## Background
We run arc-welding and machine-tending cells in our customers' plants and pay for every repair ourselves. We need a six-axis industrial robot arm for parts, grippers and torches. We will take 2,000 a year.

## Goals
- Carry 6 kg, its centre of gravity up to 50 mm ahead of the tool face and 50 mm off its axis.
- Reach 1,398 mm from the upright axis to the wrist centre.
- Work through 300° round the base.
- Turn at 100°/s or more at the first three axes and 300°/s at the last three.
- Return to a taught point within ±0.1 mm.
- Carry 5 kg of the user's equipment at the elbow besides the payload.
- Hold every axis when power fails.
- After a crash into the end of travel, no main casting may need renewing.
- Cost no more than 12,000 euros to make.

## Constraints
- Mass up to 160 kg, without the controller.
- Folded for transport: at most 1,100 mm high and 1,000 mm long.
- Our floor plates have four M16 anchors on a 250 mm square.
- Our tools fit ISO 9409-1-40-4-M6.
- The controller exists. It feeds six servo axes at 200 V, with no more than 8 A each in continuous use, and supplies 24 V for brakes and 5 V for encoders. Its two cables end in 42-pole hoods of size 10B.
- The tool needs compressed air from a 4 mm hose and four signal wires, both to be picked up on the arm.
- The cells are dusty, with weld spatter and coolant mist.
- Our own mechanics do the repairs on site.

---

**What the shoulder has to hold**

The worst case is the arm stretched out level. The second axis, J2, then carries everything. The payload sits 1.35 m away at the tool face, and another 50 mm out with the worst load: 6 × 9.81 × 1.40 = 82 N m. With the links' own weight I estimate 353 N m. The user's 5 kg at the elbow adds 5 × 9.81 × 0.69 = 34, so J2 must hold about 387 N m.

The controller's 8 A limits the motor. I take a 1,200 W servomotor of 7 A and 3.8 N m, and a 121:1 cycloidal reducer rated at 412 N m. Motor times ratio is 460 N m; after losses I rate the joint at 390. That leaves 3 N m, and each kilogram at the elbow costs 9.81 × 0.56 = 5.5. So the castings beyond J2 are aluminium. Base and shoulder don't load J2, and there the price decides for grey iron.

**One arm, beside the forearm**

The lengths are 166 mm from J1 forward to J2, 560 to J3, a 100 offset to the forearm's axis and 665 along it to the wrist centre. Stretched, that is 166 + 560 + √(100² + 665²) = 1,398.5 mm.

A forked lower arm would load its bearings evenly, but its prongs would have to span an elbow about 200 mm wide. I put a single lower arm to one side, overhung on the J2 reducer's own bearings. The elbow turns beside it.

I could keep the J3 motor at the shoulder and drive the elbow by a parallel rod. That saves 2.9 × 9.81 × 0.56 = 16 N m at J2, which I'd like to have. But the rod has dead points 180° apart, and folding at 31° and stretching at 171° already use 140° between them. It also adds pivots that wear at the operator's cost. The motor goes into the elbow, and J3 gets 280° of travel.

The lower arm is a box, closed but for two core openings, about 108 × 70 mm halfway along, with 8 mm walls. J2's peak of 1,020 N m gives 1,020,000 / 71,000 = 14 MPa there. The forearm's tube, 96 mm across with a 6 mm wall, sees 420,000 / 36,000 = 12 MPa at J3's peak. Closed boxes need cores, so at 2,000 a year I sand-cast the links: A356-T6 for the arm, iron below. Pressure die casting would want open sections and costly dies; welded boxes would need straightening before machining.

**Cables through the joints**

Loops outside every joint would be simple, but they catch on fixtures. J1, J3 and J4 therefore have hollow reducers, and the harness twists in a smooth acetal lining. At J1 a 13 mm harness has a 27 mm bore. Only J2 keeps an outside loop, because its motor lies on the axis.

A hollow joint pushes its motor aside. At J1, 21 teeth drive 87 of module 1.5 ahead of a 32.54:1 reducer, 134.8:1 in all. At J3, 20 drive 80 ahead of 33:1, which gives 132:1. Ground teeth would have less play, but the price decides against them: I leave the flanks hobbed and case-hardened. J1's pair then has 0.18 mm of play at a radius of 65 mm. Divided by 32.54, this is 0.085 mrad, or 0.12 mm at full reach.

**A wrist without loose gears**

Shafts and bevel gears would keep the motors out of the wrist. But 0.05 mm of tooth play at a 20 mm radius becomes 0.29 mm at the tool face, 115 mm out. Instead, each wrist axis ends in a strain wave unit without backlash. J4 has a 400 W motor, a 48:60 belt and 50:1. J5's 200 W motor lies across the forearm, with a 48:36 belt and 80:1. J6's 100 W motor sits in the wrist body and drives 50:1 directly. Each unit's crossed roller bearing carries its link; J5 has a floating ball bearing on a trunnion in the second prong.

J5 holds 6 × 9.81 × √(0.165² + 0.05²) = 10.1 N m of payload and about 1 of its own weight. J4 meets the same with the wrist bent square, and J6 holds 2.9. The ratings are:

| Axis | Motor × ratio, N m | Reducer, N m | Joint rated / peak, N m | Estimated need, speeding up, N m |
|---|---|---|---|---|
| J1 | 512 | 490 | 410 / 1,200 | 390 |
| J2 | 460 | 412 | 390 / 1,020 | 620 |
| J3 | 224 | 170 | 168 / 420 | 190 |
| J4 | 79 | 39 | 39 / 98 | 39 |
| J5 | 38 | 29 | 26 / 56 | 19 |
| J6 | 16 | 16 | 11.5 / 34 | 10 |

**Crashes, spatter and the mechanic**

At J1 and J2 a cast lug meets an 18 mm pin of S355 in a rubber sleeve. The pin folds at 18³/6 × 345 = 335 N m. With the lug bearing about 25 mm up, that is 13 kN, rising towards 20 as the steel hardens. At J1's stop radius of 128 mm, 13 kN is 1.7 kN m, above the drive's peak, so the motor can't fold it. A thread in its end lets the mechanic pull it. One pin serves both ends of J1: sleeve and lug take 52/128 rad, or 23°, and leave ±168°. J3 has screwed posts, J5 a rubber buffer.

The large covers over shoulder, elbow and arm cables are moulded in flame-retardant ABS, which pays for its moulds at this volume. The fork's two covers are close to the arc, so they are cast aluminium. Foam or rubber lies under every cover that hides a motor plug, because the plugs aren't sealed. Brackets, motor plates and the connector plate are laser-cut steel, which needs no tooling. Gears, hubs and tubes are turned.

I buy motors, reducers, belts, bearings, seals and connectors. J1 and J2 share one motor, so the operator stocks one spare for both. Four cells in the connector plate keep the encoders' counts and are changed from outside. An air union and a four-pin M12 socket sit on the elbow.

Assembly runs from the floor up. The shoulder, with J1's reducer, is lowered onto the base. J2's reducer, the lower arm and J2's motor follow, then the elbow, gear case, forearm and wrist. The harnesses are threaded next and part at plugs under the elbow cover, so either half can be changed alone. The J4 motor goes in before J3's, which would block the driver. A mechanic who changes J4's motor must therefore take out J3's first, with the forearm on a trestle.

**Against the brief**

- Payload and elbow equipment: not shown. J2's 387 of 390 N m is an estimate, and the thinnest margin in the arm. The links must be weighed; if they are too heavy, J2 needs a reducer of higher ratio and rating.
- Reach: met, at 1,398.5 mm. With J2 at a round 165 mm from J1 the arm would fall half a millimetre short; the extra millimetre puts no more load on J2.
- Travel round the base: met, 330° against 300°.
- Speed: met. J1 to J3 turn at 120°/s, J4 and J5 at 360 and J6 at 450, against 100 and 300; the fastest motors run at 3,750 rpm of 4,000.
- Repeatability: to be tested. J1's gear play alone can take ±0.06 mm at full reach. J3's pair and the reducers' lost motion must be added; if the sum passes ±0.1, the gears must be ground.
- Holding without power: met. The J2 brake gives 7.8 × 121 = 944 N m, J3's 330, J4's 81, J5's 48 and J6's 16; J1's gives 1,051. All exceed the needs in the table. Every brake is weaker than its own drive's peak, so none may be relied on to stop a driven axis. The stop chain therefore cuts the motors' 200 V together with the brakes' 24 V.
- Crash: to be tested, once lugs and pin bosses are worked out at 20 kN. J4 and J6 have no hard stops, so only the controller keeps J4 from overtwisting its harness. J4 needs a trailing stop, which isn't in the model yet.
- Cost: not costed; quotes must show whether it keeps to 12,000 euros. Iron below J2, unground gears, sheet parts and the shared motor serve it.
- Mass: met by estimate, about 140 kg of 160.
- Folded size: met, about 985 of 1,100 mm high and 860 of 1,000 long.
- Floor, tool face, controller, air and signals: met, with 18 mm holes on a 250 mm square, four M6 on a 40 mm circle and two 42-pole 10B inlets. The highest rated motor current is 7 A of 8.
- Dust, spatter and mist: to be tested. ABS will mark where spatter lands. The connector plate still needs a gasket. Plain ABS also burns on once lit, so the three moulded covers are of a flame-retardant grade, UL 94 V-0, which costs more.
- Repair on site: met for pins, cells, covers and harness halves; slow for the J4 motor.

Two more limits remain. J3's harness twists by an estimated 670° a metre, and its stiffest wires bear about 720. That is too close for an estimate: the twist must be measured, and the free length between J3's clips increased if need be. And the controller must limit J2 and J3 together, or the wrist can reach the base. The buyer has yet to be asked whether it can.

design.py (build123d, millimetres) builds the pieces and their assembly, and ends with product, the parts list, where each made piece names the folder of its shop programs. Its other words: bodies: what moves as one, the first standing still; joins: how the copies of a body hold; joints: a tree, each at 0 in the pose drawn; couples: gears, screws, belts and cables; order: each copy with the way it comes from, and how far; show: about six seconds of the product at work; stands: false if it is held, hung or bolted down; mounted: what a wall, door or bench holds; yearly: how many are made in a year; spec: the ratings, loads, sizes and flows of such a product; drives: what moves each axis; tools: tool points with their payload; harnesses: wires and cables with their ends, holds and runs, cut to length. Part 1 of 4:

FILE: design.py
"""Six-axis industrial robot arm for 6 kg, reach 1,398 mm, folded for shipping. It faces -y."""
import math
from functools import cache
from typing import NamedTuple

from build123d import *


# ---------------------------------------------------------------- axes
J2_FORWARD, J2_HEIGHT = 166, 392
ARM_LENGTH = 560  # J2 to J3
ELBOW_OFFSET = 100  # J3 to the forearm's axis
FOREARM_LENGTH = 665  # along that axis, to the wrist centre
WRIST_LENGTH = 115  # wrist centre to the tool face
ARM_LEAN, FOREARM_DIP = 43.5, 15.5
J1_RANGE, J4_RANGE, J5_RANGE, J6_RANGE = 165, 190, 140, 320  # each way
J2_RANGE = (-90, 120)  # forward from upright
J3_RANGE = (12, 292)  # angle between lower arm and forearm
# The ranges are given as if independent; in use the controller limits J2 and J3 together, to keep the wrist off base and floor

ARM = Pos(0, -J2_FORWARD, J2_HEIGHT) * Rot(-ARM_LEAN, 0, 0)  # z along the lower arm
ELBOW = ARM * Pos(0, 0, ARM_LENGTH) * Rot(ARM_LEAN + FOREARM_DIP + 90, 0, 0) * Pos(0, ELBOW_OFFSET, 0)  # z along the forearm, y up
WRIST = ELBOW * Pos(0, 0, FOREARM_LENGTH)  # y along J5
FLOOR = Location()

# ---------------------------------------------------------------- outer sizes
DRAFT = math.tan(math.radians(1.5))
SHUT_OFF = 3  # degrees of lean where the halves of a mould shut on each other
COVER_WALL, LIP_PLAY, LIP_WALL, LIP_LENGTH = 3.5, 2, 8, 16
PAD_PLAY, PAD_HALF, RIM_SCREW = 0.6, 7, 10  # the lip's milled pads, and their screws' distance from the seam
SEAM_GAP, EDGE_GAP, FOAM_WIDTH, FOAM_FREE = 2, 4, 5, 1.5  # gaps round the motor covers; their foam strips are half as thick again
GASKET, GASKET_LEFT = 1, 0.85  # flat rubber, free and squeezed
FOOT, FOOT_HEIGHT, FOOT_CORNER, FLOOR_BOLTS = 298, 18, 18, 250
COLUMN_R, COLUMN_TOP = 133, 188
BASE_WALL, DECK_Z, DECK_PAD_R, BASE_RIBS = 10, 157, 70, (0, 180, 225, 270, 315)
BOX_WIDTH, BOX_BACK, BOX_TOP, BOX_BEVEL = 208, 168, 176, 1.5  # connector box
WINDOW_WIDTH, WINDOW_HEIGHT, WINDOW_Z = 164, 112, 92
TABLE_R, TABLE_Z, TABLE_TOP = 118, 219, 286
PEDESTAL_END, PEDESTAL_HALF, PEDESTAL_Z, PEDESTAL_TOP = -138, 55, 270, 310
SEAM_X, WALL_X, BARREL_X, BARREL_R = 20, 34, 70, 100
SHOULDER_BACK, COVER_CREASE, COVER_END = 84, -112, -178
ARM_INNER, ARM_PARTING, ARM_OUTER, ARM_WALL = 68, 118, 138, 8
HUB2_X, HUB2_R, HUB3_X, HUB3_R = 102, 102, 84, 74
HOOD_START, HOOD_HEIGHT, HOOD_WALL = 215, 28, 3  # cable cover on the lower arm
ELBOW_SEAM, ELBOW_END, ELBOW_SIDE, ELBOW_WALL = -42, -146, 50, 8
PLATE_Z, CASE_Z, CASE_FACE, CASE_RIM = 124, 139, 200, 16
PLATE_BEVEL_R, PLATE_BEVEL_WAY, PLATE_BEVEL_SLOPE = 74, 36, 30  # the plate's back clears the lower arm while J3's stop gives
TUBE_R, TUBE_WALL, COLLAR_R, COLLAR_Z = 48, 6, 73, 188
FORK_HALF, FORK_GAP, FORK_FACE, CROTCH_Z, TORCH_LUG_HEIGHT = 43, 38, 59, 570, 14
CROTCH_FLAT, CROTCH_SIDE_Z, PRONG_BEVEL = 17, 529, 4  # crotch and prongs clear the tool flange until J5 stands at 145
CABLE_LID, GEAR_LID = 15, 22  # heights of the fork's upper and lower cover
BODY_X, BODY_Y, BODY_TAIL, BODY_NOSE = 45, 36, -58, 55


# ---------------------------------------------------------------- sketches and features
def outline(circles, inset=0):
    """The face within a belt that runs anticlockwise round circles (u, v, r); a negative r makes a hollow."""
    wheels = [(Vector(u, v), r - inset) for u, v, r in circles]
    ways = [math.atan2((b - a).Y, (b - a).X) - math.acos((p - q) / (b - a).length) for (a, p), (b, q) in zip(wheels, wheels[1:] + wheels[:1])]
    spot = lambda k, way: wheels[k][0] + Vector(math.cos(way), math.sin(way)) * wheels[k][1]
    edges = []
    for k, (_, r) in enumerate(wheels):
        turn = (ways[k] - ways[k - 1]) % math.tau - math.tau * (r < 0)
        edges.append(Edge.make_three_point_arc(spot(k, ways[k - 1]), spot(k, ways[k - 1] + turn / 2), spot(k, ways[k])))
        edges.append(Edge.make_line(spot(k, ways[k]), spot((k + 1) % len(wheels), ways[k])))
    return Face(Wire(edges))


def corners(*points):
    """The circles that round the corners (u, v, r) of a convex polygon, anticlockwise."""
    circles = []
    for before, (u, v, r), after in zip(points[-1:] + points[:-1], points, points[1:] + points[:1]):
        a, b = ((Vector(p[:2]) - Vector(u, v)).normalized() for p in (before, after))
        centre = Vector(u, v) + (a + b) * (r / a.cross(b).length)
        circles.append((centre.X, centre.Y, r))
    return circles


def oblong(u0, u1, v0, v1, r):
    return corners((u0, v0, r), (u1, v0, r), (u1, v1, r), (u0, v1, r))


def square(half, r):
    return oblong(-half, half, -half, half, r)


def sections(plane, circles, *levels):
    """One outline at several (height, inset), for a loft."""
    return [plane.offset(height) * outline(circles, inset) for height, inset in levels]


def drafted(plane, circles, start, end, parting, inset=0):
    """Sections from start to end that draw away from the parting."""
    heights = [start, parting, end] if min(start, end) < parting < max(start, end) else [start, end]
    return sections(plane, circles, *[(h, inset + abs(h - parting) * DRAFT) for h in heights])


def profile(points, on=Plane.XY):
    """Half a section (r, z) about a plane's normal; a third number chamfers that corner."""
    path = []
    for before, point, after in zip(points[-1:] + points[:-1], points, points[1:] + points[:1]):
        here = Vector(point[:2])
        path += [here + (Vector(p[:2]) - here).normalized() * point[2] for p in (before, after)] if len(point) > 2 else [here]
    return on * Face(Wire.make_polygon([(p.X, 0, p.Y) for p in path]))


def turned(points, on=Plane.XY, mode=Mode.ADD):
    revolve(profile(points, on), Axis(on.origin, on.z_dir), mode=mode)


def sleeve(bore, outside, start, end, on=Plane.XY, mode=Mode.ADD):
    turned([(bore / 2, start), (outside / 2, start), (outside / 2, end), (bore / 2, end)], on, mode)


def boss(on, at, r, height):
    """A drafted boss whose top lies in the plane."""
    turned([(0, 0), (r, 0), (r + height * DRAFT, -height), (0, -height)], on.shift_origin(on.from_local_coords(at)))


def ring(circle, count, start=0):
    return [polar(circle / 2, start + 360 * k / count) for k in range(count)]


def grid(width, height):
    return [(u * width / 2, v * height / 2) for u in (-1, 1) for v in (-1, 1)]


def about(centre, at):
    return [(centre[0] + u, centre[1] + v) for u, v in at]


def polar(r, angle):
    return r * math.cos(math.radians(angle)), r * math.sin(math.radians(angle))


def level(part, axis, height):
    """The edges that lie wholly at one height along x, y or z (0, 1, 2)."""
    return [e for e in part.edges() if all(abs(tuple(e @ t)[axis] - height) < 0.001 for t in (0, 0.3, 0.6, 1))]


def facing(way, x=0, y=0, z=0):
    """A plane through (x, y, z) that looks along "+X", "-Y" and so on."""
    normal = [(way[1] == name) * (1 if way[0] == "+" else -1) for name in "XYZ"]
    return Plane((x, y, z), x_dir={"X": (0, 1, 0), "Y": (0, 0, 1), "Z": (1, 0, 0)}[way[1]], z_dir=tuple(normal))


# ---------------------------------------------------------------- outlines
SHOULDER_SIDE = oblong(-J2_FORWARD - BARREL_R, SHOULDER_BACK, J2_HEIGHT - BARREL_R, J2_HEIGHT + BARREL_R, 21)
SHOULDER_SIDE[0], SHOULDER_SIDE[3] = [(-J2_FORWARD - 1, J2_HEIGHT + up, BARREL_R - 1) for up in (-1, 1)]
SHOULDER_END = corners((-223, 318, 20), (78, 318, 16), (78, 473, 40), (-223, 473, 20))
NECK = [(-J2_FORWARD, J2_HEIGHT, BARREL_R), (-137, TABLE_Z, 8), (-76, TABLE_Z, 8)]
PEDESTAL_ROOT = PEDESTAL_HALF + (WALL_X - 2 - PEDESTAL_END) * math.tan(math.radians(SHUT_OFF))  # its sides lean with the window in the cover's floor
PEDESTAL = corners((PEDESTAL_END, -PEDESTAL_HALF, 10), (WALL_X - 2, -PEDESTAL_ROOT, 4), (WALL_X - 2, PEDESTAL_ROOT, 4), (PEDESTAL_END, PEDESTAL_HALF, 10))
ARM_SIDE = [(0, 0, HUB2_R), (352, 270, -300), (247, 425, -200), (0, ARM_LENGTH, HUB3_R), (-247, 425, -200), (-356, 290, -300)]
ARM_RAMPS = (130, 200, 398, 446)  # where the beam swells between the hubs
HOOD_SIDE = [(-18, HOOD_START + 20, 20), (18, HOOD_START + 20, 20), (238, 440, -200), (0, ARM_LENGTH, 65), (-238, 440, -200)]
ELBOW_BOX = corners((92, 170, 20), (-68, 170, 20), (-130, 36, 30), (-130, -56, 36), (12, -56, 60), (92, -17, 18))
ELBOW_TUB = corners((89, 170, 20), (-66, 170, 20), (-127, 36, 30), (-127, -54, 36), (18, -54, 30), (89, 36, 20))
ELBOW_PLATE = oblong(ELBOW_END, ELBOW_SEAM + 4, -93, 93, 6)
GEAR_CASE = [(0, 0, 91), (-135, 22, 25), (-135, -22, 25)]
CROTCH = corners(*[(z, side * x, r) for side in (-1, 1) for z, x, r in ((400, FORK_HALF + 0.2, 5), (CROTCH_SIDE_Z, FORK_HALF + 0.2, 60), (CROTCH_Z, CROTCH_FLAT, 8))[::-side]])
FORK_LID = [(436, 0, 22), (474, 0, 42), (FOREARM_LENGTH, 0, FORK_HALF), (474, 0, 42)]


# ---------------------------------------------------------------- holes and screws
PITCH = {3: 0.5, 4: 0.7, 5: 0.8, 6: 1, 8: 1.25, 10: 1.5, 12: 1.75, 14: 2, 16: 2}
CLEARANCE = {3: 3.4, 4: 4.5, 5: 5.5, 6: 6.6, 8: 9, 10: 11, 12: 13.5, 14: 15.5, 16: 18}
HEAD = {3: 5.5, 4: 7, 5: 8.5, 6: 10, 8: 13, 10: 16, 12: 18, 14: 21, 16: 24}
SOCKET = {3: 2.5, 4: 3, 5: 4, 6: 5, 8: 6, 10: 8, 12: 10, 14: 12, 16: 14}
LEAD_IN, SLIP, PRESS = 0.5, 0.04, 0.03  # chamfer of a seat; play of a pilot and grip of a press fit, on the shaft
SPIGOT_PLAY, BEARING_GRIP, TUBE_PRESS = 0.12, 0.01, 0.04  # a spigot in a milled seat; a k5 journal; J4's lining in its hub, a side
NOTCH = 4  # width and depth of the zero notches
SKIM = 2  # depth of a motor's seat in a cast face


class Holes(NamedTuple):
    """Like holes that enter at a plane. kind: drill, tap, ream, mill, or seat (a fit with a lead-in)."""
    name: str
    on: Plane
    at: list
    d: float
    depth: float
    kind: str = "drill"
    through: bool = False
    fine: float = 0  # pitch, if not coarse
    way: float = 0  # depth of a passage that goes on from a thread

    @property
    def pitch(self):
        return self.fine or PITCH[self.d]

    @property
    def drilled(self):
        """Depth of the drilled hole under a thread or a reamed fit."""
        return self.way or self.depth + (0 if self.through else 3 * self.pitch if self.kind == "tap" else 2)

    def section(self):
        r, deep = self.d / 2, -self.depth
        mouth = [(r + LEAD_IN, 0), (r, -LEAD_IN)] if self.kind == "seat" else [(r, 0)]
        core = r - self.pitch / 2 if self.kind == "tap" else r - 0.1
        foot = [(core, deep), (core, -self.drilled), (0, -self.drilled)] if self.kind in ("tap", "ream") and not self.through else [(0, deep)]
        return [(0, 0), *mouth, (r, deep), *foot]


class Screws(NamedTuple):
    """Like screws. The plane is the tapped piece's face and looks toward the heads, which bear at grip above it."""
    on: Plane
    at: list
    m: int
    length: float
    grip: float
    standard: str = "ISO4762"

    def tapped(self, name, through=0):
        return Holes(name, self.on, self.at, self.m, through or math.ceil(self.length - self.grip + 1.5 * PITCH[self.m]), "tap", bool(through))

    def clear(self, name, sunk=0):
        holes = [Holes(name, self.on.offset(self.grip + sunk), self.at, CLEARANCE[self.m], self.grip + sunk, through=True)]
        return holes + [Holes(name + " heads", holes[0].on, self.at, HEAD[self.m] + 1, sunk, "mill")] * bool(sunk)

    def places(self, height=None):
        return [self.on.location * Pos(u, v, self.grip if height is None else height) for u, v in self.at]


def bore(name, on, d, depth, kind="seat", through=False, below=0):
    return Holes(name, on.offset(-below), CENTRE, d, depth - below, kind, through)


class Pocket(NamedTuple):
    name: str
    on: Plane
    circles: list
    depth: float


def zero_notch(on, angle, inner, outer, depth=NOTCH):
    """Each joint has one in either link. At the joint's zero a 4 mm gauge blade enters both."""
    return Pocket("zero notch", on, [(*polar(r, angle), NOTCH / 2) for r in (outer, inner)], depth)


def machine(all_holes, pockets=()):
    for pocket in pockets:
        extrude(pocket.on * outline(pocket.circles), -pocket.depth, mode=Mode.SUBTRACT)
    for holes in all_holes:
        tool = Solid.revolve(profile(holes.section()), 360, Axis.Z)
        add([tool.moved(holes.on.location * Pos(u, v)) for u, v in holes.at], mode=Mode.SUBTRACT)


def pilot(on, d, height):
    """A spigot that slips into a seat of that diameter."""
    turned([(0, 0), ((d - SLIP) / 2, 0), ((d - SLIP) / 2, height, LEAD_IN), (0, height)], on)


def behind(plane):
    return Plane(plane.origin, x_dir=plane.x_dir, z_dir=-plane.z_dir)


def radial(on, r, angle, height, lean=0):
    """A plane that looks outward from an axis."""
    return Plane(on.location * Rot(0, 0, angle) * Pos(r, 0, height) * Rot(0, 90 - lean, 0))


def grease_port(on, depth):
    """A port for a DIN 906 M8 x 1 taper plug."""
    return Holes("grease port", on.offset(1), CENTRE, 8, 12, "tap", fine=1, way=depth + 2)


CENTRE = [(0, 0)]


# ---------------------------------------------------------------- drives
class Motor(NamedTuple):
    """AC servomotor with brake and absolute encoder: flange on z = 0, shaft along +z, sockets on +y."""
    watts: int
    torque: float
    brake: float
    amps: float
    grams: int
    square: float
    length: float
    flange: float
    pilot: float
    circle: float
    m: int
    shaft: float
    reach: float
    key: float
    draw_m: int
    plug: str

    def screws(self, on, length):
        return Screws(behind(on), ring(self.circle, 4, 45), self.m, length, self.flange)

    def socket(self, side):
        """The mouth of the power (-1) or encoder (1) socket."""
        return Vector(side * (0.07 * self.square + 4), self.square / 2 + PLUGS[self.plug][1] / 2 + 1.5, -0.55 * self.length)


class Reducer(NamedTuple):
    """Two-stage cycloidal reducer with its own pair of angular-contact bearings: seat on z = 0, output toward +z."""
    torque: int
    ratio: float
    grams: int
    flange: float
    thick: float
    body: float
    spigot: float
    circle: float
    count: int
    m: int
    carrier: float
    height: float
    out_circle: float
    out_count: int
    out_m: int
    tube: float  # seal track of the cable tube, or 0
    sun: float
    crank_circle: float

    def case_screws(self, seat, length):
        return Screws(seat, ring(self.circle, self.count, 180 / self.count), self.m, length, self.thick)

    def carrier_screws(self, seat, length, grip):
        return Screws(seat.offset(self.height), ring(self.out_circle, self.out_count), self.out_m, length, grip)

    def dowel(self, seat):
        return Holes("carrier dowel", behind(seat.offset(self.height)), [polar(self.out_circle / 2, -180 / self.out_count)], DOWEL, DOWEL_LENGTH / 2, "ream")

    def tube_screws(self, face):
        return Screws(face, ring(self.tube + 2 * TUBE_SCREWS, 4, 45), 3, 10, TUBE_COLLAR)

    def gear_screws(self, seat):
        return Screws(behind(seat.offset(-self.spigot - GEAR_FACE)), ring(self.sun - 8.5, 6), 4, 12, 6)


class Gear(NamedTuple):
    module: float
    teeth: int
    width: float

    @property
    def r(self):
        return self.module * self.teeth / 2

    @property
    def tip(self):
        return self.r + self.module

    @property
    def backlash(self):
        return 0.06 * max(self.module, 1)


class Belt(NamedTuple):
    """HTD 3M, 9 wide: its length, and the teeth of the pulleys on motor and reducer."""
    length: int
    driver: int
    driven: int

    @property
    def centres(self):
        run = (self.length - BELT_PITCH * (self.driver + self.driven) / 2) / 2
        return run - (pitch_r(self.driver) - pitch_r(self.driven)) ** 2 / (2 * run)


def pitch_r(teeth):
    return teeth * BELT_PITCH / math.tau


PLUGS = {"Mini-Fit 2x3": (13.8, 9.6, 9), "Micro-Fit 2x3": (9.9, 6.9, 6), "Nano-Fit 2x4": (11, 6.5, 6), "Nano-Fit 2x2": (6, 6.5, 6)}
ENCODER_PLUG, TOOL_PLUG = "Nano-Fit 2x4", "Nano-Fit 2x2"
MAIN_MOTOR = Motor(1200, 3.8, 7.8, 7, 5400, 90, 162, 10, 80, 100, 6, 16, 32, 5, 5, "Mini-Fit 2x3")
ELBOW_MOTOR = Motor(550, 1.7, 2.5, 3.5, 2900, 80, 124, 8, 70, 90, 6, 12, 26, 4, 4, "Mini-Fit 2x3")
FOREARM_MOTOR = Motor(400, 1.27, 1.3, 2.6, 1700, 60, 116, 6, 50, 70, 4, 14, 25, 5, 5, "Micro-Fit 2x3")
WRIST_MOTOR = Motor(200, 0.64, 0.8, 1.5, 1300, 60, 92, 6, 50, 70, 4, 14, 25, 5, 5, "Micro-Fit 2x3")
FLANGE_MOTOR = Motor(100, 0.32, 0.32, 0.9, 600, 40, 88, 5, 30, 46, 3, 8, 24, 2, 3, "Micro-Fit 2x3")
PILOT_HEIGHT, KEY_PLAY, KEY_RISE = 2.5, 0.2, 0.4  # the key stands out by this share of its width
J1_REDUCER = Reducer(490, 32.54, 14600, 222, 22, 182, 24, 204, 12, 8, 150, 34, 112, 9, 10, 35, 57, 96)
J2_REDUCER = Reducer(412, 121, 9300, 190, 22, 158, 24, 175, 16, 8, 128, 35, 96, 6, 14, 0, 24, 72)
J3_REDUCER = Reducer(170, 33, 4900, 147, 16, 122, 18, 135, 12, 6, 100, 29, 76, 6, 8, 28, 49, 72)
ROLLERS, ROLLER_R, MAIN_BEARING, OUTPUT_PLATE, REAR_PLATE, THROW = 40, 2, 8, 19, 12, 1  # inside the reducers
GEAR_FACE, GEAR_RECESS = 15, 2  # the hollow input's end behind the spigot, and how far it enters the centre gear
CARRIER_RECESS, DOWEL, DOWEL_LENGTH = 3, 5, 12
DIAMOND_HEAD, DIAMOND_HEIGHT, DIAMOND_GRIP = 6, 5.5, 0.01  # a diamond pin's head; the grip of its p6 shank in a dowel's hole
DIAMOND_PLAY, DIAMOND_LAND, DIAMOND_WAIST = 0.03, 1, 4  # the head's hole may lie 0.09 nearer to the other locator, or further off
J1_GEAR, J1_PINION = Gear(1.5, 87, 13), Gear(1.5, 21, 16)
J3_GEAR, J3_PINION = Gear(1.25, 80, 12), Gear(1.25, 20, 14)
PINIONS = {1: (J1_PINION, MAIN_MOTOR, 27, 53), 3: (J3_PINION, ELBOW_MOTOR, 21, 38)}  # hub, end
PINION_START, KEY_RELIEF = 4, 3  # from the motor's flange; width of the groove in which the keyway's tool runs out
J4_RATIO, J5_RATIO, J6_RATIO = 50, 80, 50
BELT_PITCH, BELT_WIDTH, BELT_LAND, BELT_BACK = 3, 9, 0.38, 0.8  # land and back from the pitch line
J4_BELT, J5_BELT = Belt(339, 48, 60), Belt(447, 48, 36)
PULLEY_WIDTH, PULLEY_FLANGE, PULLEY_HUB, SET_SCREW = 12, 1, 30, (4, 8)
MOTOR_SHEET, MOTOR_SCREW, TAKE_UP = 6, 10, 2  # a motor plate slides so far either way, to tension its belt
J1_BEARING, J3_BEARING, J5_BEARING = (65, 85, 10), (55, 72, 9), (40, 52, 7)  # 6813 and 6811 on the centre gears, 6808
END_FLOAT = 0.2  # of a centre gear's bearing in its seat
J1_OUTLET_RING, J2_OUTLET_RING, J6_RING, SQUEEZED = (7, 1.5), (14, 2), (53, 1.5), 0.78  # O-rings: bore, cord; what is left of the cord
J1_SEAL, J3_SEAL = (35, 52, 7), (28, 40, 7)
SEAL_CONE = {35: (1.5, 4), 28: (1.3, 3.5)}  # DIN 3760 lead-in of a shaft: off its radius, along it
TUBE_STEP, TUBE_SCREWS, TUBE_FLANGE = 1, 5.5, 10  # a cable tube's spigot, screws and flange stand so much over its seal track
TUBE_COLLAR, TUBE_LINING = 3, 1.5  # thickness of that flange and of a lining's collar; a lining's wall
LINING_PLAY = 0.1  # a side, in the unmachined bore of a cable tube
BARB, BARB_PLAY, BARB_CONE = 0.4, 0.3, (0.7, 2)  # a lining snaps out behind its seat: height over the bore, end play, lead-in off its radius and along it
TUBE_RINGS, TUBE_RING_Z = {35: (34, 1.5), 28: (27, 1.5)}, 6  # the O-ring on the spigot, and its distance from the flange
CLAMP_RING = 8  # steel under the heads of the screws that hold the lower arm
# J1 and J2: a cast lug meets a sleeved pin of ductile steel. The sleeve takes a slow touch; in a crash the pin bends at about 20 kN,
# takes the 130 J of the stretched arm in 7 mm, and is pulled by its thread and renewed
PIN_D, PIN_LENGTH, PIN_SUNK, PIN_BOSS = 18, 29, 32, 22
J2_PIN_BOSS = 36  # the rear pin of J2 stands outside the barrel, in a boss that outlasts it
PIN_SLEEVE, PIN_SLEEVE_BORE = 30, 17.5  # it is stretched onto the pin
LUG_LENGTH, LUG_WIDTH, LUG_HEIGHT = 28, 22, 11
# J3 has an eighth of that energy, and screwed posts
STOP_D, STOP_CORE, STOP_LENGTH, STOP_GRIP = 26, 20, 24, 15
STOP_FOOT, STOP_SPIGOT, STOP_SUNK = 4, 14, 4
J1_STOP_R, J2_STOP_R, J3_STOP_R = 128, 112, 92
J1_DOG_WAY, J2_DOG, J3_DOG, J2_OVERRUN, J3_OVERRUN = 60, 38, 8, 16.5, 17.5  # degrees; the stops meet 3 degrees beyond the range, those of J3 a good 1
BUFFER_D, BUFFER_HEIGHT = 25, 10  # in the fork's crotch; the wrist's nose meets it at 143 either way
BRACKET_SHEET, BRACKET_WIDTH, BRACKET_FOOT, BRACKET_HEIGHT, BRACKET_ROUND = 3, 30, 32, 96, 6
BRACKET_OFF, BRACKET_ASIDE, BRACKET_NUT, CLINCH_HOLE = 9, 6.5, (14, 88), 6.4  # from the joint's axis
BRACKET_HOLES = [(BRACKET_OFF + 25, BRACKET_ASIDE + side * 8) for side in (-1, 1)]
CLIP_REACH = {5: 11, 7: 12, 9: 13, 11: 13.5, 13: 14}  # from the cable's axis to the screw
CLIP_BAND, CLIP_LINER, CLIP_WIDTH = 0.8, 1.5, 12
WAIST_CLIP, TRUNK_CLIP, BRANCH_CLIP, WRIST_CLIP, FLANGE_CLIP = 13, 11, 9, 7, 5


def stops(on, at):
    return Screws(on, at, 8, 35, STOP_GRIP)


def stop_holes(name, screws):
    return [Holes(f"seat of {name}", screws.on, screws.at, STOP_SPIGOT, STOP_SUNK + 1, "mill"), screws.tapped(name)]


def pin_sockets(on, at):
    return Holes("stop pin sockets", on, at, PIN_D, PIN_SUNK, "seat")


def lug_plane(on, r, angle):
    return Plane(on.location * Rot(0, 0, angle) * Pos(r, 0))


def stop_lug(on):
    loft(drafted(on, oblong(-LUG_LENGTH / 2, LUG_LENGTH / 2, -LUG_WIDTH / 2, LUG_WIDTH / 2, 3), -4, LUG_HEIGHT, -4), ruled=True)


def plate_screws(on, at):
    """They clamp a motor plate through its slots, each on a washer."""
    return Screws(on, at, 5, 16, MOTOR_SHEET + 1)


def clip_screws(on, d, along=(0,)):
    """Screws of P-clips whose cable runs along the plane's y."""
    return Screws(on, [(CLIP_REACH[d], v) for v in along], 5, 8, 2 * CLIP_BAND, "ISO7380")


def earth_screw(on, at):
    """It holds a ring terminal and a washer on a spot that is masked from the paint."""
    return Screws(on, [at], 5, 8, 1, "ISO7380")


def rim_pad(seam, y, z, angle):
    """The face of a pad under a motor cover's rim, where the outline at (y, z) looks that way."""
    return radial(facing("+X", seam, y, z), -RIM_SCREW * DRAFT - COVER_WALL - PAD_PLAY, angle, -RIM_SCREW)


def rim_screw(pad):
    """It stands square to the cover's drafted wall."""
    return Screws(Plane(pad.location * Rot(0, 1.5, 0)), CENTRE, 4, 10, COVER_WALL + PAD_PLAY, "ISO7380")


def spun(plane, angle):
    return Plane(plane.location * Rot(0, 0, angle))


# Base and shoulder, in the floor's frame
J1_CLOCK, OUTLET_R, OUTLET_WAY, OUTLET_D = 20, 68, -80, 6  # turn of the reducer; its grease outlet
J1_SEAT = spun(facing("-Z", z=TABLE_Z), J1_CLOCK)
J1_MOTOR = facing("-Z", -J1_GEAR.r - J1_PINION.r, 0, PEDESTAL_TOP - SKIM)
J2_SEAT = facing("+X", BARREL_X, -J2_FORWARD, J2_HEIGHT)
J2_MOTOR = spun(facing("+X", 6, -J2_FORWARD, J2_HEIGHT), -90)
MOTOR_PAD = MAIN_MOTOR.square / 2 + 2
J1_ROOM, J2_ROOM, J3_ROOM = (144, 54), (122, 37), (108, 45)  # gear rooms: diameter, depth from the seat
DECK_PAD = facing("-Z", z=152)
BACK = facing("+Y", 0, BOX_BACK, WINDOW_Z)
PANEL_SHEET, PANEL_WIDTH, PANEL_HEIGHT = 6, 196, 148
PANEL = BACK.offset(PANEL_SHEET)
CONNECTORS, BATTERY_AT, AIR_AT, FUSE_AT, EARTH_AT = [(33, -35), (-33, -35)], (20, 48), (-42, 26), (-42, 48), (-44, 70)
EARTH_BOLT = Screws(PANEL, [(-26, 68)], 6, 10, 1.6)  # for the user's earth lead
CONNECTOR_CUT, CONNECTOR_HOLES = (35, 66), grid(32, 83)  # size 10B bulkhead housing
BATTERY_CUT, BATTERY_HOLES = 60, grid(60, 60)
CABLE_HOLE = facing("+X", WALL_X, -44, 332)
FLOOR_HOLES = grid(FLOOR_BOLTS, FLOOR_BOLTS)  # for M16 anchors
J1_CASE, J1_CARRIER = J1_REDUCER.case_screws(J1_SEAT, 35), J1_REDUCER.carrier_screws(J1_SEAT, 45, 33)
J2_CASE = J2_REDUCER.case_screws(J2_SEAT, 35)
J1_MOTOR_SCREWS, J2_MOTOR_SCREWS = MAIN_MOTOR.screws(J1_MOTOR, 20), MAIN_MOTOR.screws(J2_MOTOR, 20)
J1_STOP, J1_LUG = pin_sockets(facing("+Z", z=COLUMN_TOP), [polar(J1_STOP_R, 180 - J1_DOG_WAY)]), lug_plane(facing("-Z", z=TABLE_Z), J1_STOP_R, J1_DOG_WAY)
J2_STOPS = pin_sockets(J2_SEAT, [polar(J2_STOP_R, 90 + J2_DOG + end) for end in (J2_RANGE[0] - J2_OVERRUN, J2_RANGE[1] + J2_OVERRUN)])
EAR_HEIGHT, DOME_R, DOME_TOP = 36, 52, 293  # over the J1 lug; over the centre gear's bearing
# For two DIN 580 M12 eyebolts, fore and aft of the folded robot's centre of gravity and above it; a padded sling passes either side of the forearm
EYEBOLTS = Holes("eyebolts", facing("+Z", 37, 0, J2_HEIGHT + BARREL_R - 3), [(0, -115), (0, 35)], 12, 22, "tap")
PANEL_SCREWS = Screws(BACK, [(u, v) for u in (-66, 66) for v in (-88, 0, 88)], 5, 16, PANEL_SHEET)
BASE_BRACKET = Screws(spun(DECK_PAD, 90), BRACKET_HOLES, 5, 10, BRACKET_SHEET)
BASE_EARTH = earth_screw(DECK_PAD, (0, -30))
WALL_CLIP = clip_screws(facing("-X", 10, 0, 408), WAIST_CLIP)
TABLE_CLIP = clip_screws(spun(facing("+Z", 86, -34, 293), 90), TRUNK_CLIP)
SHOULDER_EARTH = earth_screw(facing("-X", 10, -70, 440), (0, 0))
SHOULDER_RIM = [rim_pad(SEAM_X, *at) for at in ((*about(SHOULDER_SIDE[0], [polar(BARREL_R - 1, 190)])[0], 190),
                                                (-95, J2_HEIGHT + BARREL_R, 90), (SHOULDER_BACK, 450, 0), (SHOULDER_BACK, 360, 0))]
J1_OUTLET = facing("+Z", *polar(OUTLET_R, OUTLET_WAY), COLUMN_TOP - CARRIER_RECESS)
BASE_PORT = radial(Plane.XY, COLUMN_R + 0.5, OUTLET_WAY, 169)
SHOULDER_PORTS = [radial(Plane.XY, TABLE_R, 60, 258), radial(J2_SEAT, BARREL_R - 0.5, -5, -30)]

# Lower arm, in its own frame
ARM_J2, ARM_J3 = facing("+X", BARREL_X), facing("+X", 58, 0, ARM_LENGTH)
ARM_FACE = facing("+X", ARM_OUTER)
J2_CARRIER, J3_CARRIER = J2_REDUCER.carrier_screws(ARM_J2, 40, 15), J3_REDUCER.carrier_screws(ARM_J3, 40, 19)  # grips without the rings
J2_DISH, J3_DISH, RING_BORE = 140, 100, 56
J2_LUG = lug_plane(facing("-X", HUB2_X), J2_STOP_R, -90 - J2_DOG)
J3_ARM_DOG = stops(facing("-X", HUB3_X, 0, ARM_LENGTH), [polar(J3_STOP_R, 90 + J3_DOG)])
DOG_PILLAR = J3_ARM_DOG.on.from_local_coords(*J3_ARM_DOG.at)  # the post's boss goes from wall to wall, so that a riser feeds it
ARM_CLIPS = clip_screws(facing("+X", ARM_OUTER, -3), TRUNK_CLIP, (198, 328, 432))
ARM_WINDOWS = [[(0, z - 14, 19), (0, z + 14, 19)] for z in (272, 382)]  # the core's prints
HOOD_SCREWS = Screws(ARM_FACE, [(side * 32.5, v) for side in (-1, 1) for v in (245, 335, 425)] + [(0, ARM_LENGTH + 59.5)], 4, 10, HOOD_WALL + GASKET_LEFT, "ISO7380")
HOOD_MOUTH = corners((ARM_OUTER - 10, -20, 2), (ARM_OUTER + 21, -17, 6), (ARM_OUTER + 21, 11, 6), (ARM_OUTER - 10, 14, 2))
J2_OUTLET, ARM_PORT = behind(J2_CARRIER.on), J2_CARRIER.on.offset(J2_CARRIER.grip)
ARM_EARTH = earth_screw(ARM_FACE, (19, 484))

# Elbow and forearm, in the forearm's frame
J3_SEAT = facing("+X", ARM_J3.origin.X, -ELBOW_OFFSET)
J3_MOTOR = facing("+X", -10, J3_GEAR.r + J3_PINION.r - ELBOW_OFFSET)
J3_CASE, J3_MOTOR_SCREWS = J3_REDUCER.case_screws(J3_SEAT, 30), ELBOW_MOTOR.screws(J3_MOTOR, 20)
J3_STOPS = stops(J3_SEAT, [polar(J3_STOP_R, 90 - J3_DOG + end) for end in (J3_RANGE[0] - J3_OVERRUN, J3_RANGE[1] + J3_OVERRUN)])
CASE_FLOOR = facing("+Z", z=CASE_Z)
J4_SEAT, CASE_WEB, CASE_BORE = facing("+Z", z=166), 153, 149
J4_FLANGE, J4_SPIGOT, J4_OUTPUT, J4_INPUT, J4_BORE = (115, 9), (90, 26), (76, 21), (42, 33.5), 29  # hollow unit 25: diameters, and lengths from its seat
J4_CASE = Screws(J4_SEAT, ring(102, 12, 15), 4, 20, J4_FLANGE[1])
HUB_SCREWS = Screws(J4_SEAT.offset(J4_OUTPUT[1]), ring(57, 12), 4, 12, 6)
J4_PULLEY_SCREWS = Screws(behind(J4_SEAT).offset(J4_INPUT[1]), ring(35.5, 6), 3, 10, 4.5)
J4_PULLEY_Z, J4_MOTOR_WAY, FOREARM_PILOT = 125, 159, 88
J4_MOTOR_AT = polar(J4_BELT.centres, J4_MOTOR_WAY)
J4_MOTOR = spun(facing("+Z", *J4_MOTOR_AT, J4_PULLEY_Z + PULLEY_WIDTH - FOREARM_MOTOR.reach), 90)
J4_PLATE_SCREWS = plate_screws(facing("-Z", *J4_MOTOR_AT, J4_MOTOR.origin.Z + MOTOR_SHEET), about((-9, 0), grid(26, 76)))
J4_PLATE, J4_PAD = oblong(-32, 31, -45, 45, 7), oblong(-32, 12, -45, 45, 7)
COLLAR_SCREWS = Screws(facing("+Z", z=COLLAR_Z), ring(116, 8), 6, 20, CASE_FACE - COLLAR_Z)
CASE_SCREWS = Screws(CASE_FLOOR, [polar(83, a) for a in (68, 0, 113, -68, -113)] + [(-147, 33), (-150, -25)], 5, 60, 50)
CASE_DOWELS = [polar(83, 15), (-110, -48)]
PAD_BOLTS = 40
ELBOW_PAD = Holes("equipment pad", facing("+Y", 10, 93, 88), grid(PAD_BOLTS, PAD_BOLTS), 8, 13, "tap")  # for 5 kg beside the full payload
ELBOW_BRACKET = Screws(spun(facing("-X", J3_MOTOR.origin.X, -ELBOW_OFFSET), -90), BRACKET_HOLES, 5, 10, BRACKET_SHEET)
ELBOW_CLIP = clip_screws(facing("-X", 4, 22, 14), WRIST_CLIP)
POST_CLIP = clip_screws(spun(facing("-X", ELBOW_SEAM + 2, -60, 67), -90), BRANCH_CLIP)
ELBOW_EARTHS = [earth_screw(post.on, (26, 0)) for post in (POST_CLIP, ELBOW_CLIP)]
ELBOW_RIM = [rim_pad(ELBOW_SEAM, *at) for at in ((92, 70, 0), (-130, 8, 180), (-50, -56, -90))]
TOOL_SOCKET_AT, TOOL_AIR_AT = (-126, -69), (-101, -73)
ELBOW_PORTS = [radial(J3_SEAT, J3_REDUCER.flange / 2 + 2, angle, -24) for angle in (180, 300)]
CASE_PORTS = [radial(Plane.XY, GEAR_CASE[0][2] - 0.5, angle, 148) for angle in (-34, -90)]  # to look for, and drain, grease that has passed the reducer's seal
FORK_TOP, FORK_BOTTOM = facing("+Y", y=FORK_FACE), facing("-Y", y=-FORK_FACE)
CABLE_DEPTH, BELT_DEPTH = 11, 8  # of the rooms in the prongs
J5_MOTOR_Z = FOREARM_LENGTH - J5_BELT.centres
J5_MOTOR = spun(facing("-Y", 0, BELT_DEPTH - FORK_FACE, J5_MOTOR_Z), 90)
J5_PLATE_SCREWS = plate_screws(spun(J5_MOTOR, -90), grid(84, 24))
J5_PLATE = [(side * u, side * v, 7) for side in (1, -1) for u, v in ((24, -24), (44, -12), (44, 12), (24, 24))]
BELT_ROOM = [(460, -12, 9), (480, -24, 9), (FOREARM_LENGTH, 0, 33), (480, 24, 9), (460, 12, 9)]
CABLE_ROOM = [(530, 0, 24), (FOREARM_LENGTH, 0, 34.5)]
LID_TAIL = [(462, -29), (462, 29)]
LID_SIDES, LID_NOTCHES = [about((594, 0), grid(96, across)) for across in (75, 79)]
LID_SCREWS = Screws(Plane.XY, LID_TAIL + LID_SIDES, 3, 12, 5)
TORCH_LUG = Screws(facing("+Y", -49, FORK_FACE, 568), CENTRE, 5, 8, 0)  # a lug for the user's cable clamp
FOREARM_CLIP, LEDGE = clip_screws(spun(facing("+Y", 0, 34, 440), 90), WRIST_CLIP), TUBE_WALL  # no thicker than the wall that feeds it
PRONG_CLIP = clip_screws(spun(facing("+Y", 0, FORK_FACE - CABLE_DEPTH, 580), 90), FLANGE_CLIP)
FOREARM_EARTH = earth_screw(FORK_TOP.offset(-CABLE_DEPTH), (552, -14))
BUFFER_STUD = Screws(facing("+Z", z=CROTCH_Z), CENTRE, 6, 12, 0)

# Wrist, from its centre
J5_SEAT = facing("+Y", y=BELT_DEPTH - FORK_FACE)
J5_FLANGE, J5_SPIGOT, J5_OUTPUT, J5_PILOT, J5_COVER = (75, 7), (61, 18), (46, 21), (24, 4), (52, 12)  # unit 17: diameters and lengths
J5_INPUT = WRIST_MOTOR._replace(shaft=10, key=3)  # its shaft ends level with the motor's
J5_CASE = Screws(behind(J5_SEAT), ring(68, 12, 15), 3, 12, 4)
BODY_SCREWS = Screws(J5_SEAT.offset(J5_OUTPUT[1]), ring(37, 8, 22.5), 4, 12, 5)
J5_DOWEL = [(18.5, 0)]
TRUNNION_SCREWS = Screws(facing("+Y", y=FORK_FACE - CABLE_DEPTH), ring(60, 4, 45), 3, 12, 4)
BODY_TOP, BODY_BOTTOM = facing("+Y", y=BODY_Y), facing("-Y", y=-BODY_Y)
BODY_ROOM = oblong(6 - BODY_X, BODY_X - 6, -23, 27, 13)
EARTH_LUG, EARTH_LUG_LENGTH = oblong(-BODY_X, -25, -7, 7, 4), 24
WRIST_EARTH = earth_screw(facing("-Z", z=BODY_TAIL + 10), (-31, 0))
BODY_CORNERS = grid(77, 59)
NOSE_PLATE, NOSE_CORNER, NOSE_R, NOSE_PILOT, CAP_SHEET = 12, 5, 41, 66, 2
NOSE_SCREWS = Screws(facing("+Z", z=BODY_NOSE), BODY_CORNERS, 4, 20, NOSE_PLATE)
CAP_SCREWS = Screws(facing("-Z", z=BODY_TAIL), BODY_CORNERS, 4, 10, CAP_SHEET + GASKET_LEFT, "ISO7380")
J6_MOTOR, J6_SEAT = spun(facing("+Z", z=BODY_NOSE - 2), -90), facing("+Z", z=82)
J6_SPIGOT, J6_OUTPUT, J6_HEIGHT, J6_RING_Z, FLANGE_DOWEL = (56, 12), 46, 19, -4, [(-17.5, 0)]
J6_MOTOR_SCREWS = FLANGE_MOTOR.screws(J6_MOTOR, 12)
J6_CASE = Screws(J6_SEAT, ring(70, 6), 4, 16, 9)
FLANGE_SCREWS = Screws(J6_SEAT.offset(J6_HEIGHT), ring(16, 5), 4, 10, 4)


# ---------------------------------------------------------------- the links from outside
@cache
def base_skin():
    with BuildPart() as base:
        loft(drafted(Plane.XY, square(FOOT / 2, FOOT_CORNER), 0, FOOT_HEIGHT, 0), ruled=True)
        fillet(level(base, 2, FOOT_HEIGHT), 2)
        loft(drafted(Plane.XY, oblong(-BOX_WIDTH / 2, BOX_WIDTH / 2, 20, BOX_BACK + 30, 12), 0, BOX_TOP, 0), ruled=True)
        fillet(level(base, 2, BOX_TOP), 6)
        split(bisect_by=facing("-Y", y=BOX_BACK))
        chamfer([edge for edge in level(base, 1, BOX_BACK) if edge.center().Z > 1], BOX_BEVEL)
        with BuildSketch(Plane.XZ):
            with BuildLine():
                Polyline((COLUMN_R + 4, 40), (COLUMN_R, COLUMN_TOP), (0, COLUMN_TOP), (0, 10), (COLUMN_R + 13, 10), (COLUMN_R + 13, FOOT_HEIGHT - 0.5))
                RadiusArc((COLUMN_R + 13, FOOT_HEIGHT - 0.5), (COLUMN_R + 4, 40), 36)
            make_face()
        revolve(axis=Axis.Z)
        boss(J1_STOP.on, J1_STOP.at[0], PIN_BOSS, 30)
    return base.part


@cache
def shoulder_skin():
    with BuildPart() as shoulder:
        loft(drafted(Plane.YZ, NECK, SEAM_X, BARREL_X, SEAM_X), ruled=True)
        wall = oblong(-J2_FORWARD - 10, SHOULDER_BACK, TABLE_Z - 30, J2_HEIGHT + BARREL_R - 0.5, 21)
        loft(drafted(Plane.YZ, wall, SEAM_X, WALL_X, SEAM_X), ruled=True)
        split(bisect_by=Plane.XY.offset(TABLE_Z))
        boss(J2_STOPS.on, J2_STOPS.at[0], J2_PIN_BOSS, BARREL_X - WALL_X + 2)
        for _, y in EYEBOLTS.at:
            loft(drafted(Plane.YZ, oblong(y - 19, y + 19, EYEBOLTS.on.origin.Z - 36, EYEBOLTS.on.origin.Z + 2, 3), SEAM_X + 2, 55, SEAM_X), ruled=True)
        turned([(0, TABLE_Z), (TABLE_R, TABLE_Z), (TABLE_R, TABLE_TOP, 5), (0, TABLE_TOP)])
        extrude(Plane.XY.offset(PEDESTAL_Z) * outline(PEDESTAL), PEDESTAL_TOP - PEDESTAL_Z)
        add(chin())
        extrude(J1_LUG * outline([(-30, 0, 36), (0, 0, 20)]), -EAR_HEIGHT)
        stop_lug(J1_LUG)
        extrude(Plane.XY.offset(DOME_TOP) * outline([(0, 0, DOME_R), (86, -29, 18)]), TABLE_TOP - DOME_TOP - 2)
        boss(WALL_CLIP.on, (8, 0), 16, 12)
        boss(SHOULDER_EARTH.on, (0, 0), 8, 12)
        add(lip(SHOULDER_SIDE, SEAM_X, SHOULDER_RIM))
        loft(drafted(J2_MOTOR, square(MOTOR_PAD, 8), 0, 16, 16), ruled=True)
    return shoulder.part


def chin():
    """The web from the turntable to the underside of the shoulder's barrel."""
    with BuildPart() as web:
        extrude(Plane.XY.offset(TABLE_Z) * outline([(0, 0, TABLE_R - 8), (25, -165, 65)]), TABLE_TOP + 4 - TABLE_Z)
        extrude(Plane.YZ.offset(SEAM_X) * outline(NECK), -150, mode=Mode.INTERSECT)
    return web.part


def pad_face(pad):
    return pad * Pos(LIP_LENGTH / 2 - RIM_SCREW, 0) * Face.make_rect(LIP_LENGTH, 2 * PAD_HALF)


def lip(circles, seam, pads):
    """The cast rim that a motor cover slips over, with a milled pad under each screw."""
    with BuildPart() as rim:
        for pad in pads:
            extrude(pad_face(pad), -4)
        loft(drafted(Plane.YZ, circles, seam - LIP_LENGTH, seam, seam, COVER_WALL + LIP_PLAY), ruled=True)
        extrude(Plane.YZ.offset(seam) * outline(circles, COVER_WALL + LIP_WALL), -LIP_LENGTH, mode=Mode.SUBTRACT)
    return rim.part


@cache
def shoulder_cover_skin(wall=0, past=-SEAM_GAP):
    with BuildPart() as cover:
        loft(sections(Plane.YZ, SHOULDER_SIDE, (SEAM_X + past, wall - past * DRAFT), (COVER_CREASE, wall + (SEAM_X - COVER_CREASE) * DRAFT))
             + sections(Plane.YZ, SHOULDER_END, (COVER_END + wall, 0.8 * wall)), ruled=True)
        fillet(level(cover, 0, COVER_END + wall), 7 - wall)
    return cover.part


def arm_flank(wall=0):
    """What is taken from the lower arm's inner side over its two hubs."""
    a, b, c, d = ARM_RAMPS
    with BuildSketch(Plane.XZ) as flank:
        Polygon((0, -120), (HUB2_X + wall, -120), (HUB2_X + wall, a + wall / 3), (ARM_INNER + wall, b + wall / 3), (ARM_INNER + wall, c - wall / 3),
                (HUB3_X + wall, d - wall / 3), (HUB3_X + wall, ARM_LENGTH + 100), (0, ARM_LENGTH + 100), align=None)
        fillet([v for v in flank.vertices() if 0 < v.Y < ARM_LENGTH], 40)
    return flank.sketch


@cache
def arm_skin():
    with BuildPart() as arm:
        loft(drafted(Plane.YZ, ARM_SIDE, ARM_INNER - 5, ARM_OUTER, ARM_PARTING), ruled=True)
        fillet(level(arm, 0, ARM_OUTER), 8)
        extrude(arm_flank(), 120, both=True, mode=Mode.SUBTRACT)
        inner = [e for f in arm.faces() if f.normal_at().X < -0.5 for e in f.edges()]
        fillet([e for e in inner if inner.count(e) == 1], 5)
        stop_lug(J2_LUG)
    return arm.part


@cache
def hood_skin(wall=0, past=0):
    with BuildPart() as hood:
        top, brim = ARM_OUTER + HOOD_HEIGHT - wall, ARM_OUTER + HOOD_WALL - wall
        loft(sections(Plane.YZ, HOOD_SIDE, (ARM_OUTER - past, 11 + wall - 2 * past * DRAFT), (top, 11 + wall + 2 * (top - ARM_OUTER) * DRAFT)), ruled=True)
        fillet(level(hood, 0, top), 6 - wall)
        loft(drafted(Plane.YZ, HOOD_SIDE, ARM_OUTER - past, brim, ARM_OUTER), ruled=True)
        fillet(hood.faces().filter_by(Plane.YZ).sort_by(Axis.X)[1].inner_wires()[0].edges(), HOOD_WALL / 2 + wall)
    return hood.part


def case_plate():
    """The part of the elbow casing that the gear case stands on."""
    with BuildPart() as plate:
        extrude(Plane.XY.offset(PLATE_Z) * outline(GEAR_CASE), CASE_Z - PLATE_Z)
        split(bisect_by=radial(Plane.XY, PLATE_BEVEL_R, PLATE_BEVEL_WAY, PLATE_Z, PLATE_BEVEL_SLOPE - 90), keep=Keep.BOTTOM)
    return plate.part


@cache
def elbow_skin():
    with BuildPart() as casing:
        loft(drafted(Plane.YZ, ELBOW_TUB, ELBOW_SEAM, ELBOW_SIDE, ELBOW_SEAM, -1), ruled=True)
        fillet(level(casing, 0, ELBOW_SIDE), 6)
        loft(drafted(Plane.YZ, ELBOW_BOX, ELBOW_SEAM, ELBOW_SEAM + ELBOW_WALL - 1, ELBOW_SEAM), ruled=True)
        add(lip(ELBOW_BOX, ELBOW_SEAM, ELBOW_RIM))
        split(bisect_by=facing("-Z", z=CASE_Z))
        add(case_plate())
        extrude(Plane.XY.offset(PLATE_Z) * outline(ELBOW_PLATE), CASE_Z - PLATE_Z)
        turned([(0, 0), (J3_REDUCER.flange / 2 + 1, 0), (J3_REDUCER.flange / 2 + 2.5, -30), (63, -50), (38, -68), (0, -68)], J3_SEAT)
        for at in J3_STOPS.at:
            boss(J3_STOPS.on, at, STOP_D / 2 + 1, 14)
        extrude(J4_PLATE_SCREWS.on * outline(J4_PAD), -8)
        extrude(ELBOW_PAD.on * outline(square(PAD_BOLTS / 2 + 10, 6)), -8)
    return casing.part


@cache
def elbow_cover_skin(wall=0, past=-SEAM_GAP):
    with BuildPart() as cover:
        loft(sections(Plane.YZ, ELBOW_BOX, (ELBOW_SEAM + past, wall - past * DRAFT), (ELBOW_END + wall, wall + (ELBOW_SEAM - ELBOW_END - wall) * DRAFT)), ruled=True)
        fillet(level(cover, 0, ELBOW_END + wall), 6 - wall)
    return cover.part


@cache
def gear_case_skin():
    with BuildPart() as case:
        loft(drafted(Plane.XY, GEAR_CASE, CASE_Z, CASE_FACE, CASE_Z), ruled=True)
        fillet(level(case, 2, CASE_FACE), 2)
    return case.part


def flare(wall, start, end):
    """Half the section of the forearm's tube, which swells toward the fork."""
    with BuildSketch(Plane.XZ) as half:
        with BuildLine():
            Polyline((76 - wall, 455 + wall / 3), (76 - wall, end), (0, end), (0, start), (TUBE_R - wall, start), (TUBE_R - wall, 335))
            TangentArc((TUBE_R - wall, 335), (76 - wall, 455 + wall / 3), tangent=(0, 1))
        make_face()
    return half.sketch

def fork_plan(wall=0):
    """The forearm seen along J5."""
    half = FORK_HALF - wall
    with BuildSketch(Plane.ZX) as plan:
        with BuildLine():
            Polyline((FOREARM_LENGTH, half), (470, half), (150, half + 17), (150, -half - 17), (470, -half), (FOREARM_LENGTH, -half))
            ThreePointArc((FOREARM_LENGTH, -half), (FOREARM_LENGTH + half, 0), (FOREARM_LENGTH, half))
        make_face()
    return plan.sketch


@cache
def forearm_skin():
    with BuildPart() as forearm:
        revolve(flare(0, COLLAR_Z, FOREARM_LENGTH + 50), Axis.Z)
        extrude(fork_plan(), FORK_FACE, both=True, mode=Mode.INTERSECT)
        with BuildSketch(Plane.ZX):
            with Locations((CROTCH_Z + 40, 0)):
                Rectangle(220, 120)
            add(outline(CROTCH), mode=Mode.SUBTRACT)
        extrude(amount=FORK_GAP, both=True, mode=Mode.SUBTRACT)
        with BuildSketch(Plane.XY.offset(CROTCH_Z - 10)):
            with Locations(*grid(2 * FORK_HALF, 2 * FORK_GAP)):
                RegularPolygon(PRONG_BEVEL, 4)
        extrude(amount=WRIST_LENGTH + FORK_HALF, mode=Mode.SUBTRACT)
        turned([(0, COLLAR_Z), (COLLAR_R, COLLAR_Z), (COLLAR_R, CASE_FACE), (TUBE_R + 3, CASE_FACE), (TUBE_R + 3, CASE_FACE + 2), (TUBE_R - 1, CASE_FACE + 8), (0, CASE_FACE + 8)])
        sleeve(0, 16, -TORCH_LUG_HEIGHT, 0, TORCH_LUG.on)
    return forearm.part


@cache
def fork_cover_skin(height):
    """It stands on z = 0, with x along the forearm."""
    with BuildPart() as cover:
        crown = [(u + 22 * (k == 0) + 12 * (k % 2), v, r - 1) for k, (u, v, r) in enumerate(FORK_LID)]
        loft(sections(Plane.XY, FORK_LID, (0, 0)) + sections(Plane.XY, crown, (height, 0)), ruled=True)
        fillet(level(cover, 2, height), 7)
    return cover.part


@cache
def wrist_body_skin():
    with BuildPart() as body:
        with BuildSketch(Plane.XY.offset(BODY_TAIL)) as section:
            Rectangle(2 * BODY_X, 2 * BODY_Y)
            chamfer(section.vertices(), 3)
        extrude(amount=BODY_NOSE - BODY_TAIL)
    return body.part


# ---------------------------------------------------------------- castings
# Those of A356 come from the foundry in temper T6: 8 h at 540 C, quenched, 4 h at 155 C
def reducer_holes(name, reducer, seat, screws):
    return [bore(f"{name} reducer seat", seat, reducer.body, reducer.spigot + 1), screws.tapped(f"{name} reducer screws")]


def carrier_holes(name, reducer, seat, screws):
    recess = behind(seat.offset(reducer.height - CARRIER_RECESS))
    return [bore(f"{name} carrier seat", recess, reducer.carrier, CARRIER_RECESS), *screws.clear(f"{name} carrier screws"), reducer.dowel(seat)]


def motor_holes(name, motor, on, screws, way, depth, through=False):
    seat = bore(f"{name} motor pilot", behind(on), motor.pilot, PILOT_HEIGHT + 0.5)
    return [seat, bore(f"{name} pinion way", behind(on), way, depth, "mill", through, seat.depth), screws.tapped(f"{name} motor screws")]


def seal_floor(room, seal, bearing=None):
    """Its depth under the reducer's seat."""
    return room[1] + (bearing[2] + 1 if bearing else 0) + seal[2]


def seal_seats(name, seat, room, seal, bearing=None):
    """Behind a gear room: the centre gear's bearing, if there is one, then the seal."""
    floor = seal_floor(room, seal, bearing)
    seats = [bore(f"{name} seal seat", seat, seal[1], floor, below=floor - seal[2])]
    if bearing:
        shoulder = room[1] + bearing[2] + END_FLOAT
        seats += [bore(f"{name} gear bearing seat", seat, bearing[1], shoulder, below=room[1]), bore("inner ring relief", seat, bearing[1] - 8, floor - seal[2], "mill", below=shoulder)]
    return seats


def ring_seat(on, o_ring):
    d, cord = o_ring
    return bore("O-ring seat", on, d + 2 * cord, SQUEEZED * cord, "mill")


def gear_room(seat, d, depth):
    turned([(0, 10), (d / 2 + 1, 10), (d / 2, -depth, 2), (0, -depth)], seat)


def rim_threads(pads):
    return [Holes("cover screw", s.on.offset(0.5), CENTRE, s.m, LIP_WALL + 1, "tap", True) for s in map(rim_screw, pads)]


def dowel_holes(on, at):
    return Holes("dowels", on, at, DOWEL, DOWEL_LENGTH / 2, "ream")


def diamond_hole(on, at):
    return Holes("diamond pin's hole", on, at, DIAMOND_HEAD, DOWEL_LENGTH / 2, "ream")


def mirrored(at):
    return [(u, -v) for u, v in at]


COLUMN_FACE = facing("+Z", z=COLUMN_TOP)
CABLE_WAY = J1_REDUCER.tube + 3
TUBE_ROOM = bore("room for the cable tube's flange", COLUMN_FACE, CABLE_WAY + 2 * TUBE_FLANGE, CARRIER_RECESS + TUBE_COLLAR + 4, "mill", below=CARRIER_RECESS)
BASE_HOLES = [
    *carrier_holes("J1", J1_REDUCER, J1_SEAT, J1_CARRIER), J1_STOP, ring_seat(J1_OUTLET, J1_OUTLET_RING),
    TUBE_ROOM, bore("cable way", COLUMN_FACE, CABLE_WAY + 2 * TUBE_COLLAR, COLUMN_TOP - DECK_PAD.origin.Z, "mill", True, TUBE_ROOM.depth),
    Holes("floor bolt spot faces", Plane.XY.offset(FOOT_HEIGHT), FLOOR_HOLES, 32, 2, "mill"),
    Holes("floor bolts", Plane.XY.offset(FOOT_HEIGHT - 2), FLOOR_HOLES, CLEARANCE[16], FOOT_HEIGHT - 2, through=True),
    PANEL_SCREWS.tapped("connector plate screws", 14), BASE_BRACKET.tapped("cable bracket screws"), BASE_EARTH.tapped("earth screw"),
    grease_port(BASE_PORT, COLUMN_R - OUTLET_R + OUTLET_D), Holes("grease outlet", J1_OUTLET, CENTRE, OUTLET_D, 16)]
BASE_NOTCH = zero_notch(COLUMN_FACE, 0, TABLE_R - 8, COLUMN_R + 5)


@cache
def base_room():
    with BuildPart() as room:
        inner = COLUMN_R - BASE_WALL
        turned([(0, -10), (inner + 5, -10), (inner + 1, DECK_Z, 8), (DECK_PAD_R + 4, DECK_Z), (DECK_PAD_R, DECK_PAD.origin.Z), (0, DECK_PAD.origin.Z)])
        with Locations(*[Rot(0, 0, angle) * Pos(inner, 0, DECK_Z / 2 + 12) for angle in BASE_RIBS]):
            Box(44, 8, DECK_Z, mode=Mode.SUBTRACT)
        extrude(Plane.XY.offset(-10) * outline(oblong(-93, 93, 40, BOX_BACK - 14, 4)), BOX_TOP - 15)
        extrude(BACK.offset(10) * outline(oblong(-WINDOW_HEIGHT / 2, WINDOW_HEIGHT / 2, -WINDOW_WIDTH / 2, WINDOW_WIDTH / 2, 8)), -30)
        extrude(Plane.XY.offset(140) * outline(oblong(-93, 93, COLUMN_R + 3, BOX_BACK - 14, 4)), BOX_TOP - 152)
        sleeve(0, 2 * PIN_BOSS, -PIN_SUNK - 10, 0, facing("+Z", *J1_STOP.at[0], COLUMN_TOP), Mode.SUBTRACT)
    return room.part


def make_base():
    with BuildPart() as base:
        add(base_skin())
        add(base_room(), mode=Mode.SUBTRACT)
        machine(BASE_HOLES, [BASE_NOTCH])
    return base.part


LINER_D, LINER_BORE, LINER_LENGTH = 30, TRUNK_CLIP, 20
SHOULDER_POCKETS = [Pocket("J1 motor seat", behind(J1_MOTOR).offset(SKIM), square(MOTOR_PAD, 12), SKIM)]
SHOULDER_HOLES = [
    *reducer_holes("J1", J1_REDUCER, J1_SEAT, J1_CASE), *seal_seats("J1", J1_SEAT, J1_ROOM, J1_SEAL, J1_BEARING),
    *reducer_holes("J2", J2_REDUCER, J2_SEAT, J2_CASE), *seal_seats("J2", J2_SEAT, J2_ROOM, J3_SEAL),
    *motor_holes("J1", MAIN_MOTOR, J1_MOTOR, J1_MOTOR_SCREWS, 40, 61), *motor_holes("J2", MAIN_MOTOR, J2_MOTOR, J2_MOTOR_SCREWS, 34, 20, True),
    J2_STOPS, Holes("eyebolt seats", EYEBOLTS.on.offset(3), EYEBOLTS.at, 31, 3, "mill"), EYEBOLTS,
    SHOULDER_EARTH.tapped("earth screw"), WALL_CLIP.tapped("inner clip screw"), TABLE_CLIP.tapped("outer clip screw"),
    bore("cable way", J1_SEAT, CABLE_WAY, PEDESTAL_TOP - TABLE_Z, "mill", True, seal_floor(J1_ROOM, J1_SEAL, J1_BEARING)), bore("liner hole", CABLE_HOLE, LINER_D, WALL_X - SEAM_X, "mill", True),
    *rim_threads(SHOULDER_RIM), grease_port(SHOULDER_PORTS[0], 48), grease_port(SHOULDER_PORTS[1], 41)]
SHOULDER_NOTCHES = [zero_notch(facing("-Z", z=TABLE_Z), 0, TABLE_R - 8, TABLE_R + 5), zero_notch(J2_SEAT, 180, BARREL_R - 8, BARREL_R + 5)]


@cache
def shoulder_room():
    with BuildPart() as room:
        gear_room(J1_SEAT, *J1_ROOM)
        gear_room(J2_SEAT, *J2_ROOM)
    return room.part


def make_shoulder():
    with BuildPart() as shoulder:
        add(shoulder_skin())
        add(shoulder_room(), mode=Mode.SUBTRACT)
        machine(SHOULDER_HOLES, SHOULDER_POCKETS + SHOULDER_NOTCHES)
    return shoulder.part


def dish(name, screws, d):
    """The sunk face under a ring of carrier screws."""
    depth = ARM_OUTER - screws.on.origin.X - screws.grip
    return bore(name, screws.on.offset(screws.grip + depth), d, depth, "mill")


ARM_HOLES = [
    *carrier_holes("J2", J2_REDUCER, ARM_J2, J2_CARRIER), *carrier_holes("J3", J3_REDUCER, ARM_J3, J3_CARRIER),
    dish("J2 screw face", J2_CARRIER, J2_DISH), dish("J3 screw face", J3_CARRIER, J3_DISH),
    bore("cable way", J3_CARRIER.on.offset(J3_CARRIER.grip), RING_BORE, J3_CARRIER.grip, "mill", True),
    ARM_CLIPS.tapped("clip screws", ARM_WALL), ARM_EARTH.tapped("earth screw", ARM_WALL), HOOD_SCREWS._replace(at=HOOD_SCREWS.at[:-1]).tapped("cover screws", ARM_WALL),
    HOOD_SCREWS._replace(at=HOOD_SCREWS.at[-1:]).tapped("top cover screw"), *stop_holes("J3 stop post", J3_ARM_DOG),
    grease_port(ARM_PORT, J2_CARRIER.grip), ring_seat(J2_OUTLET, J2_OUTLET_RING)]
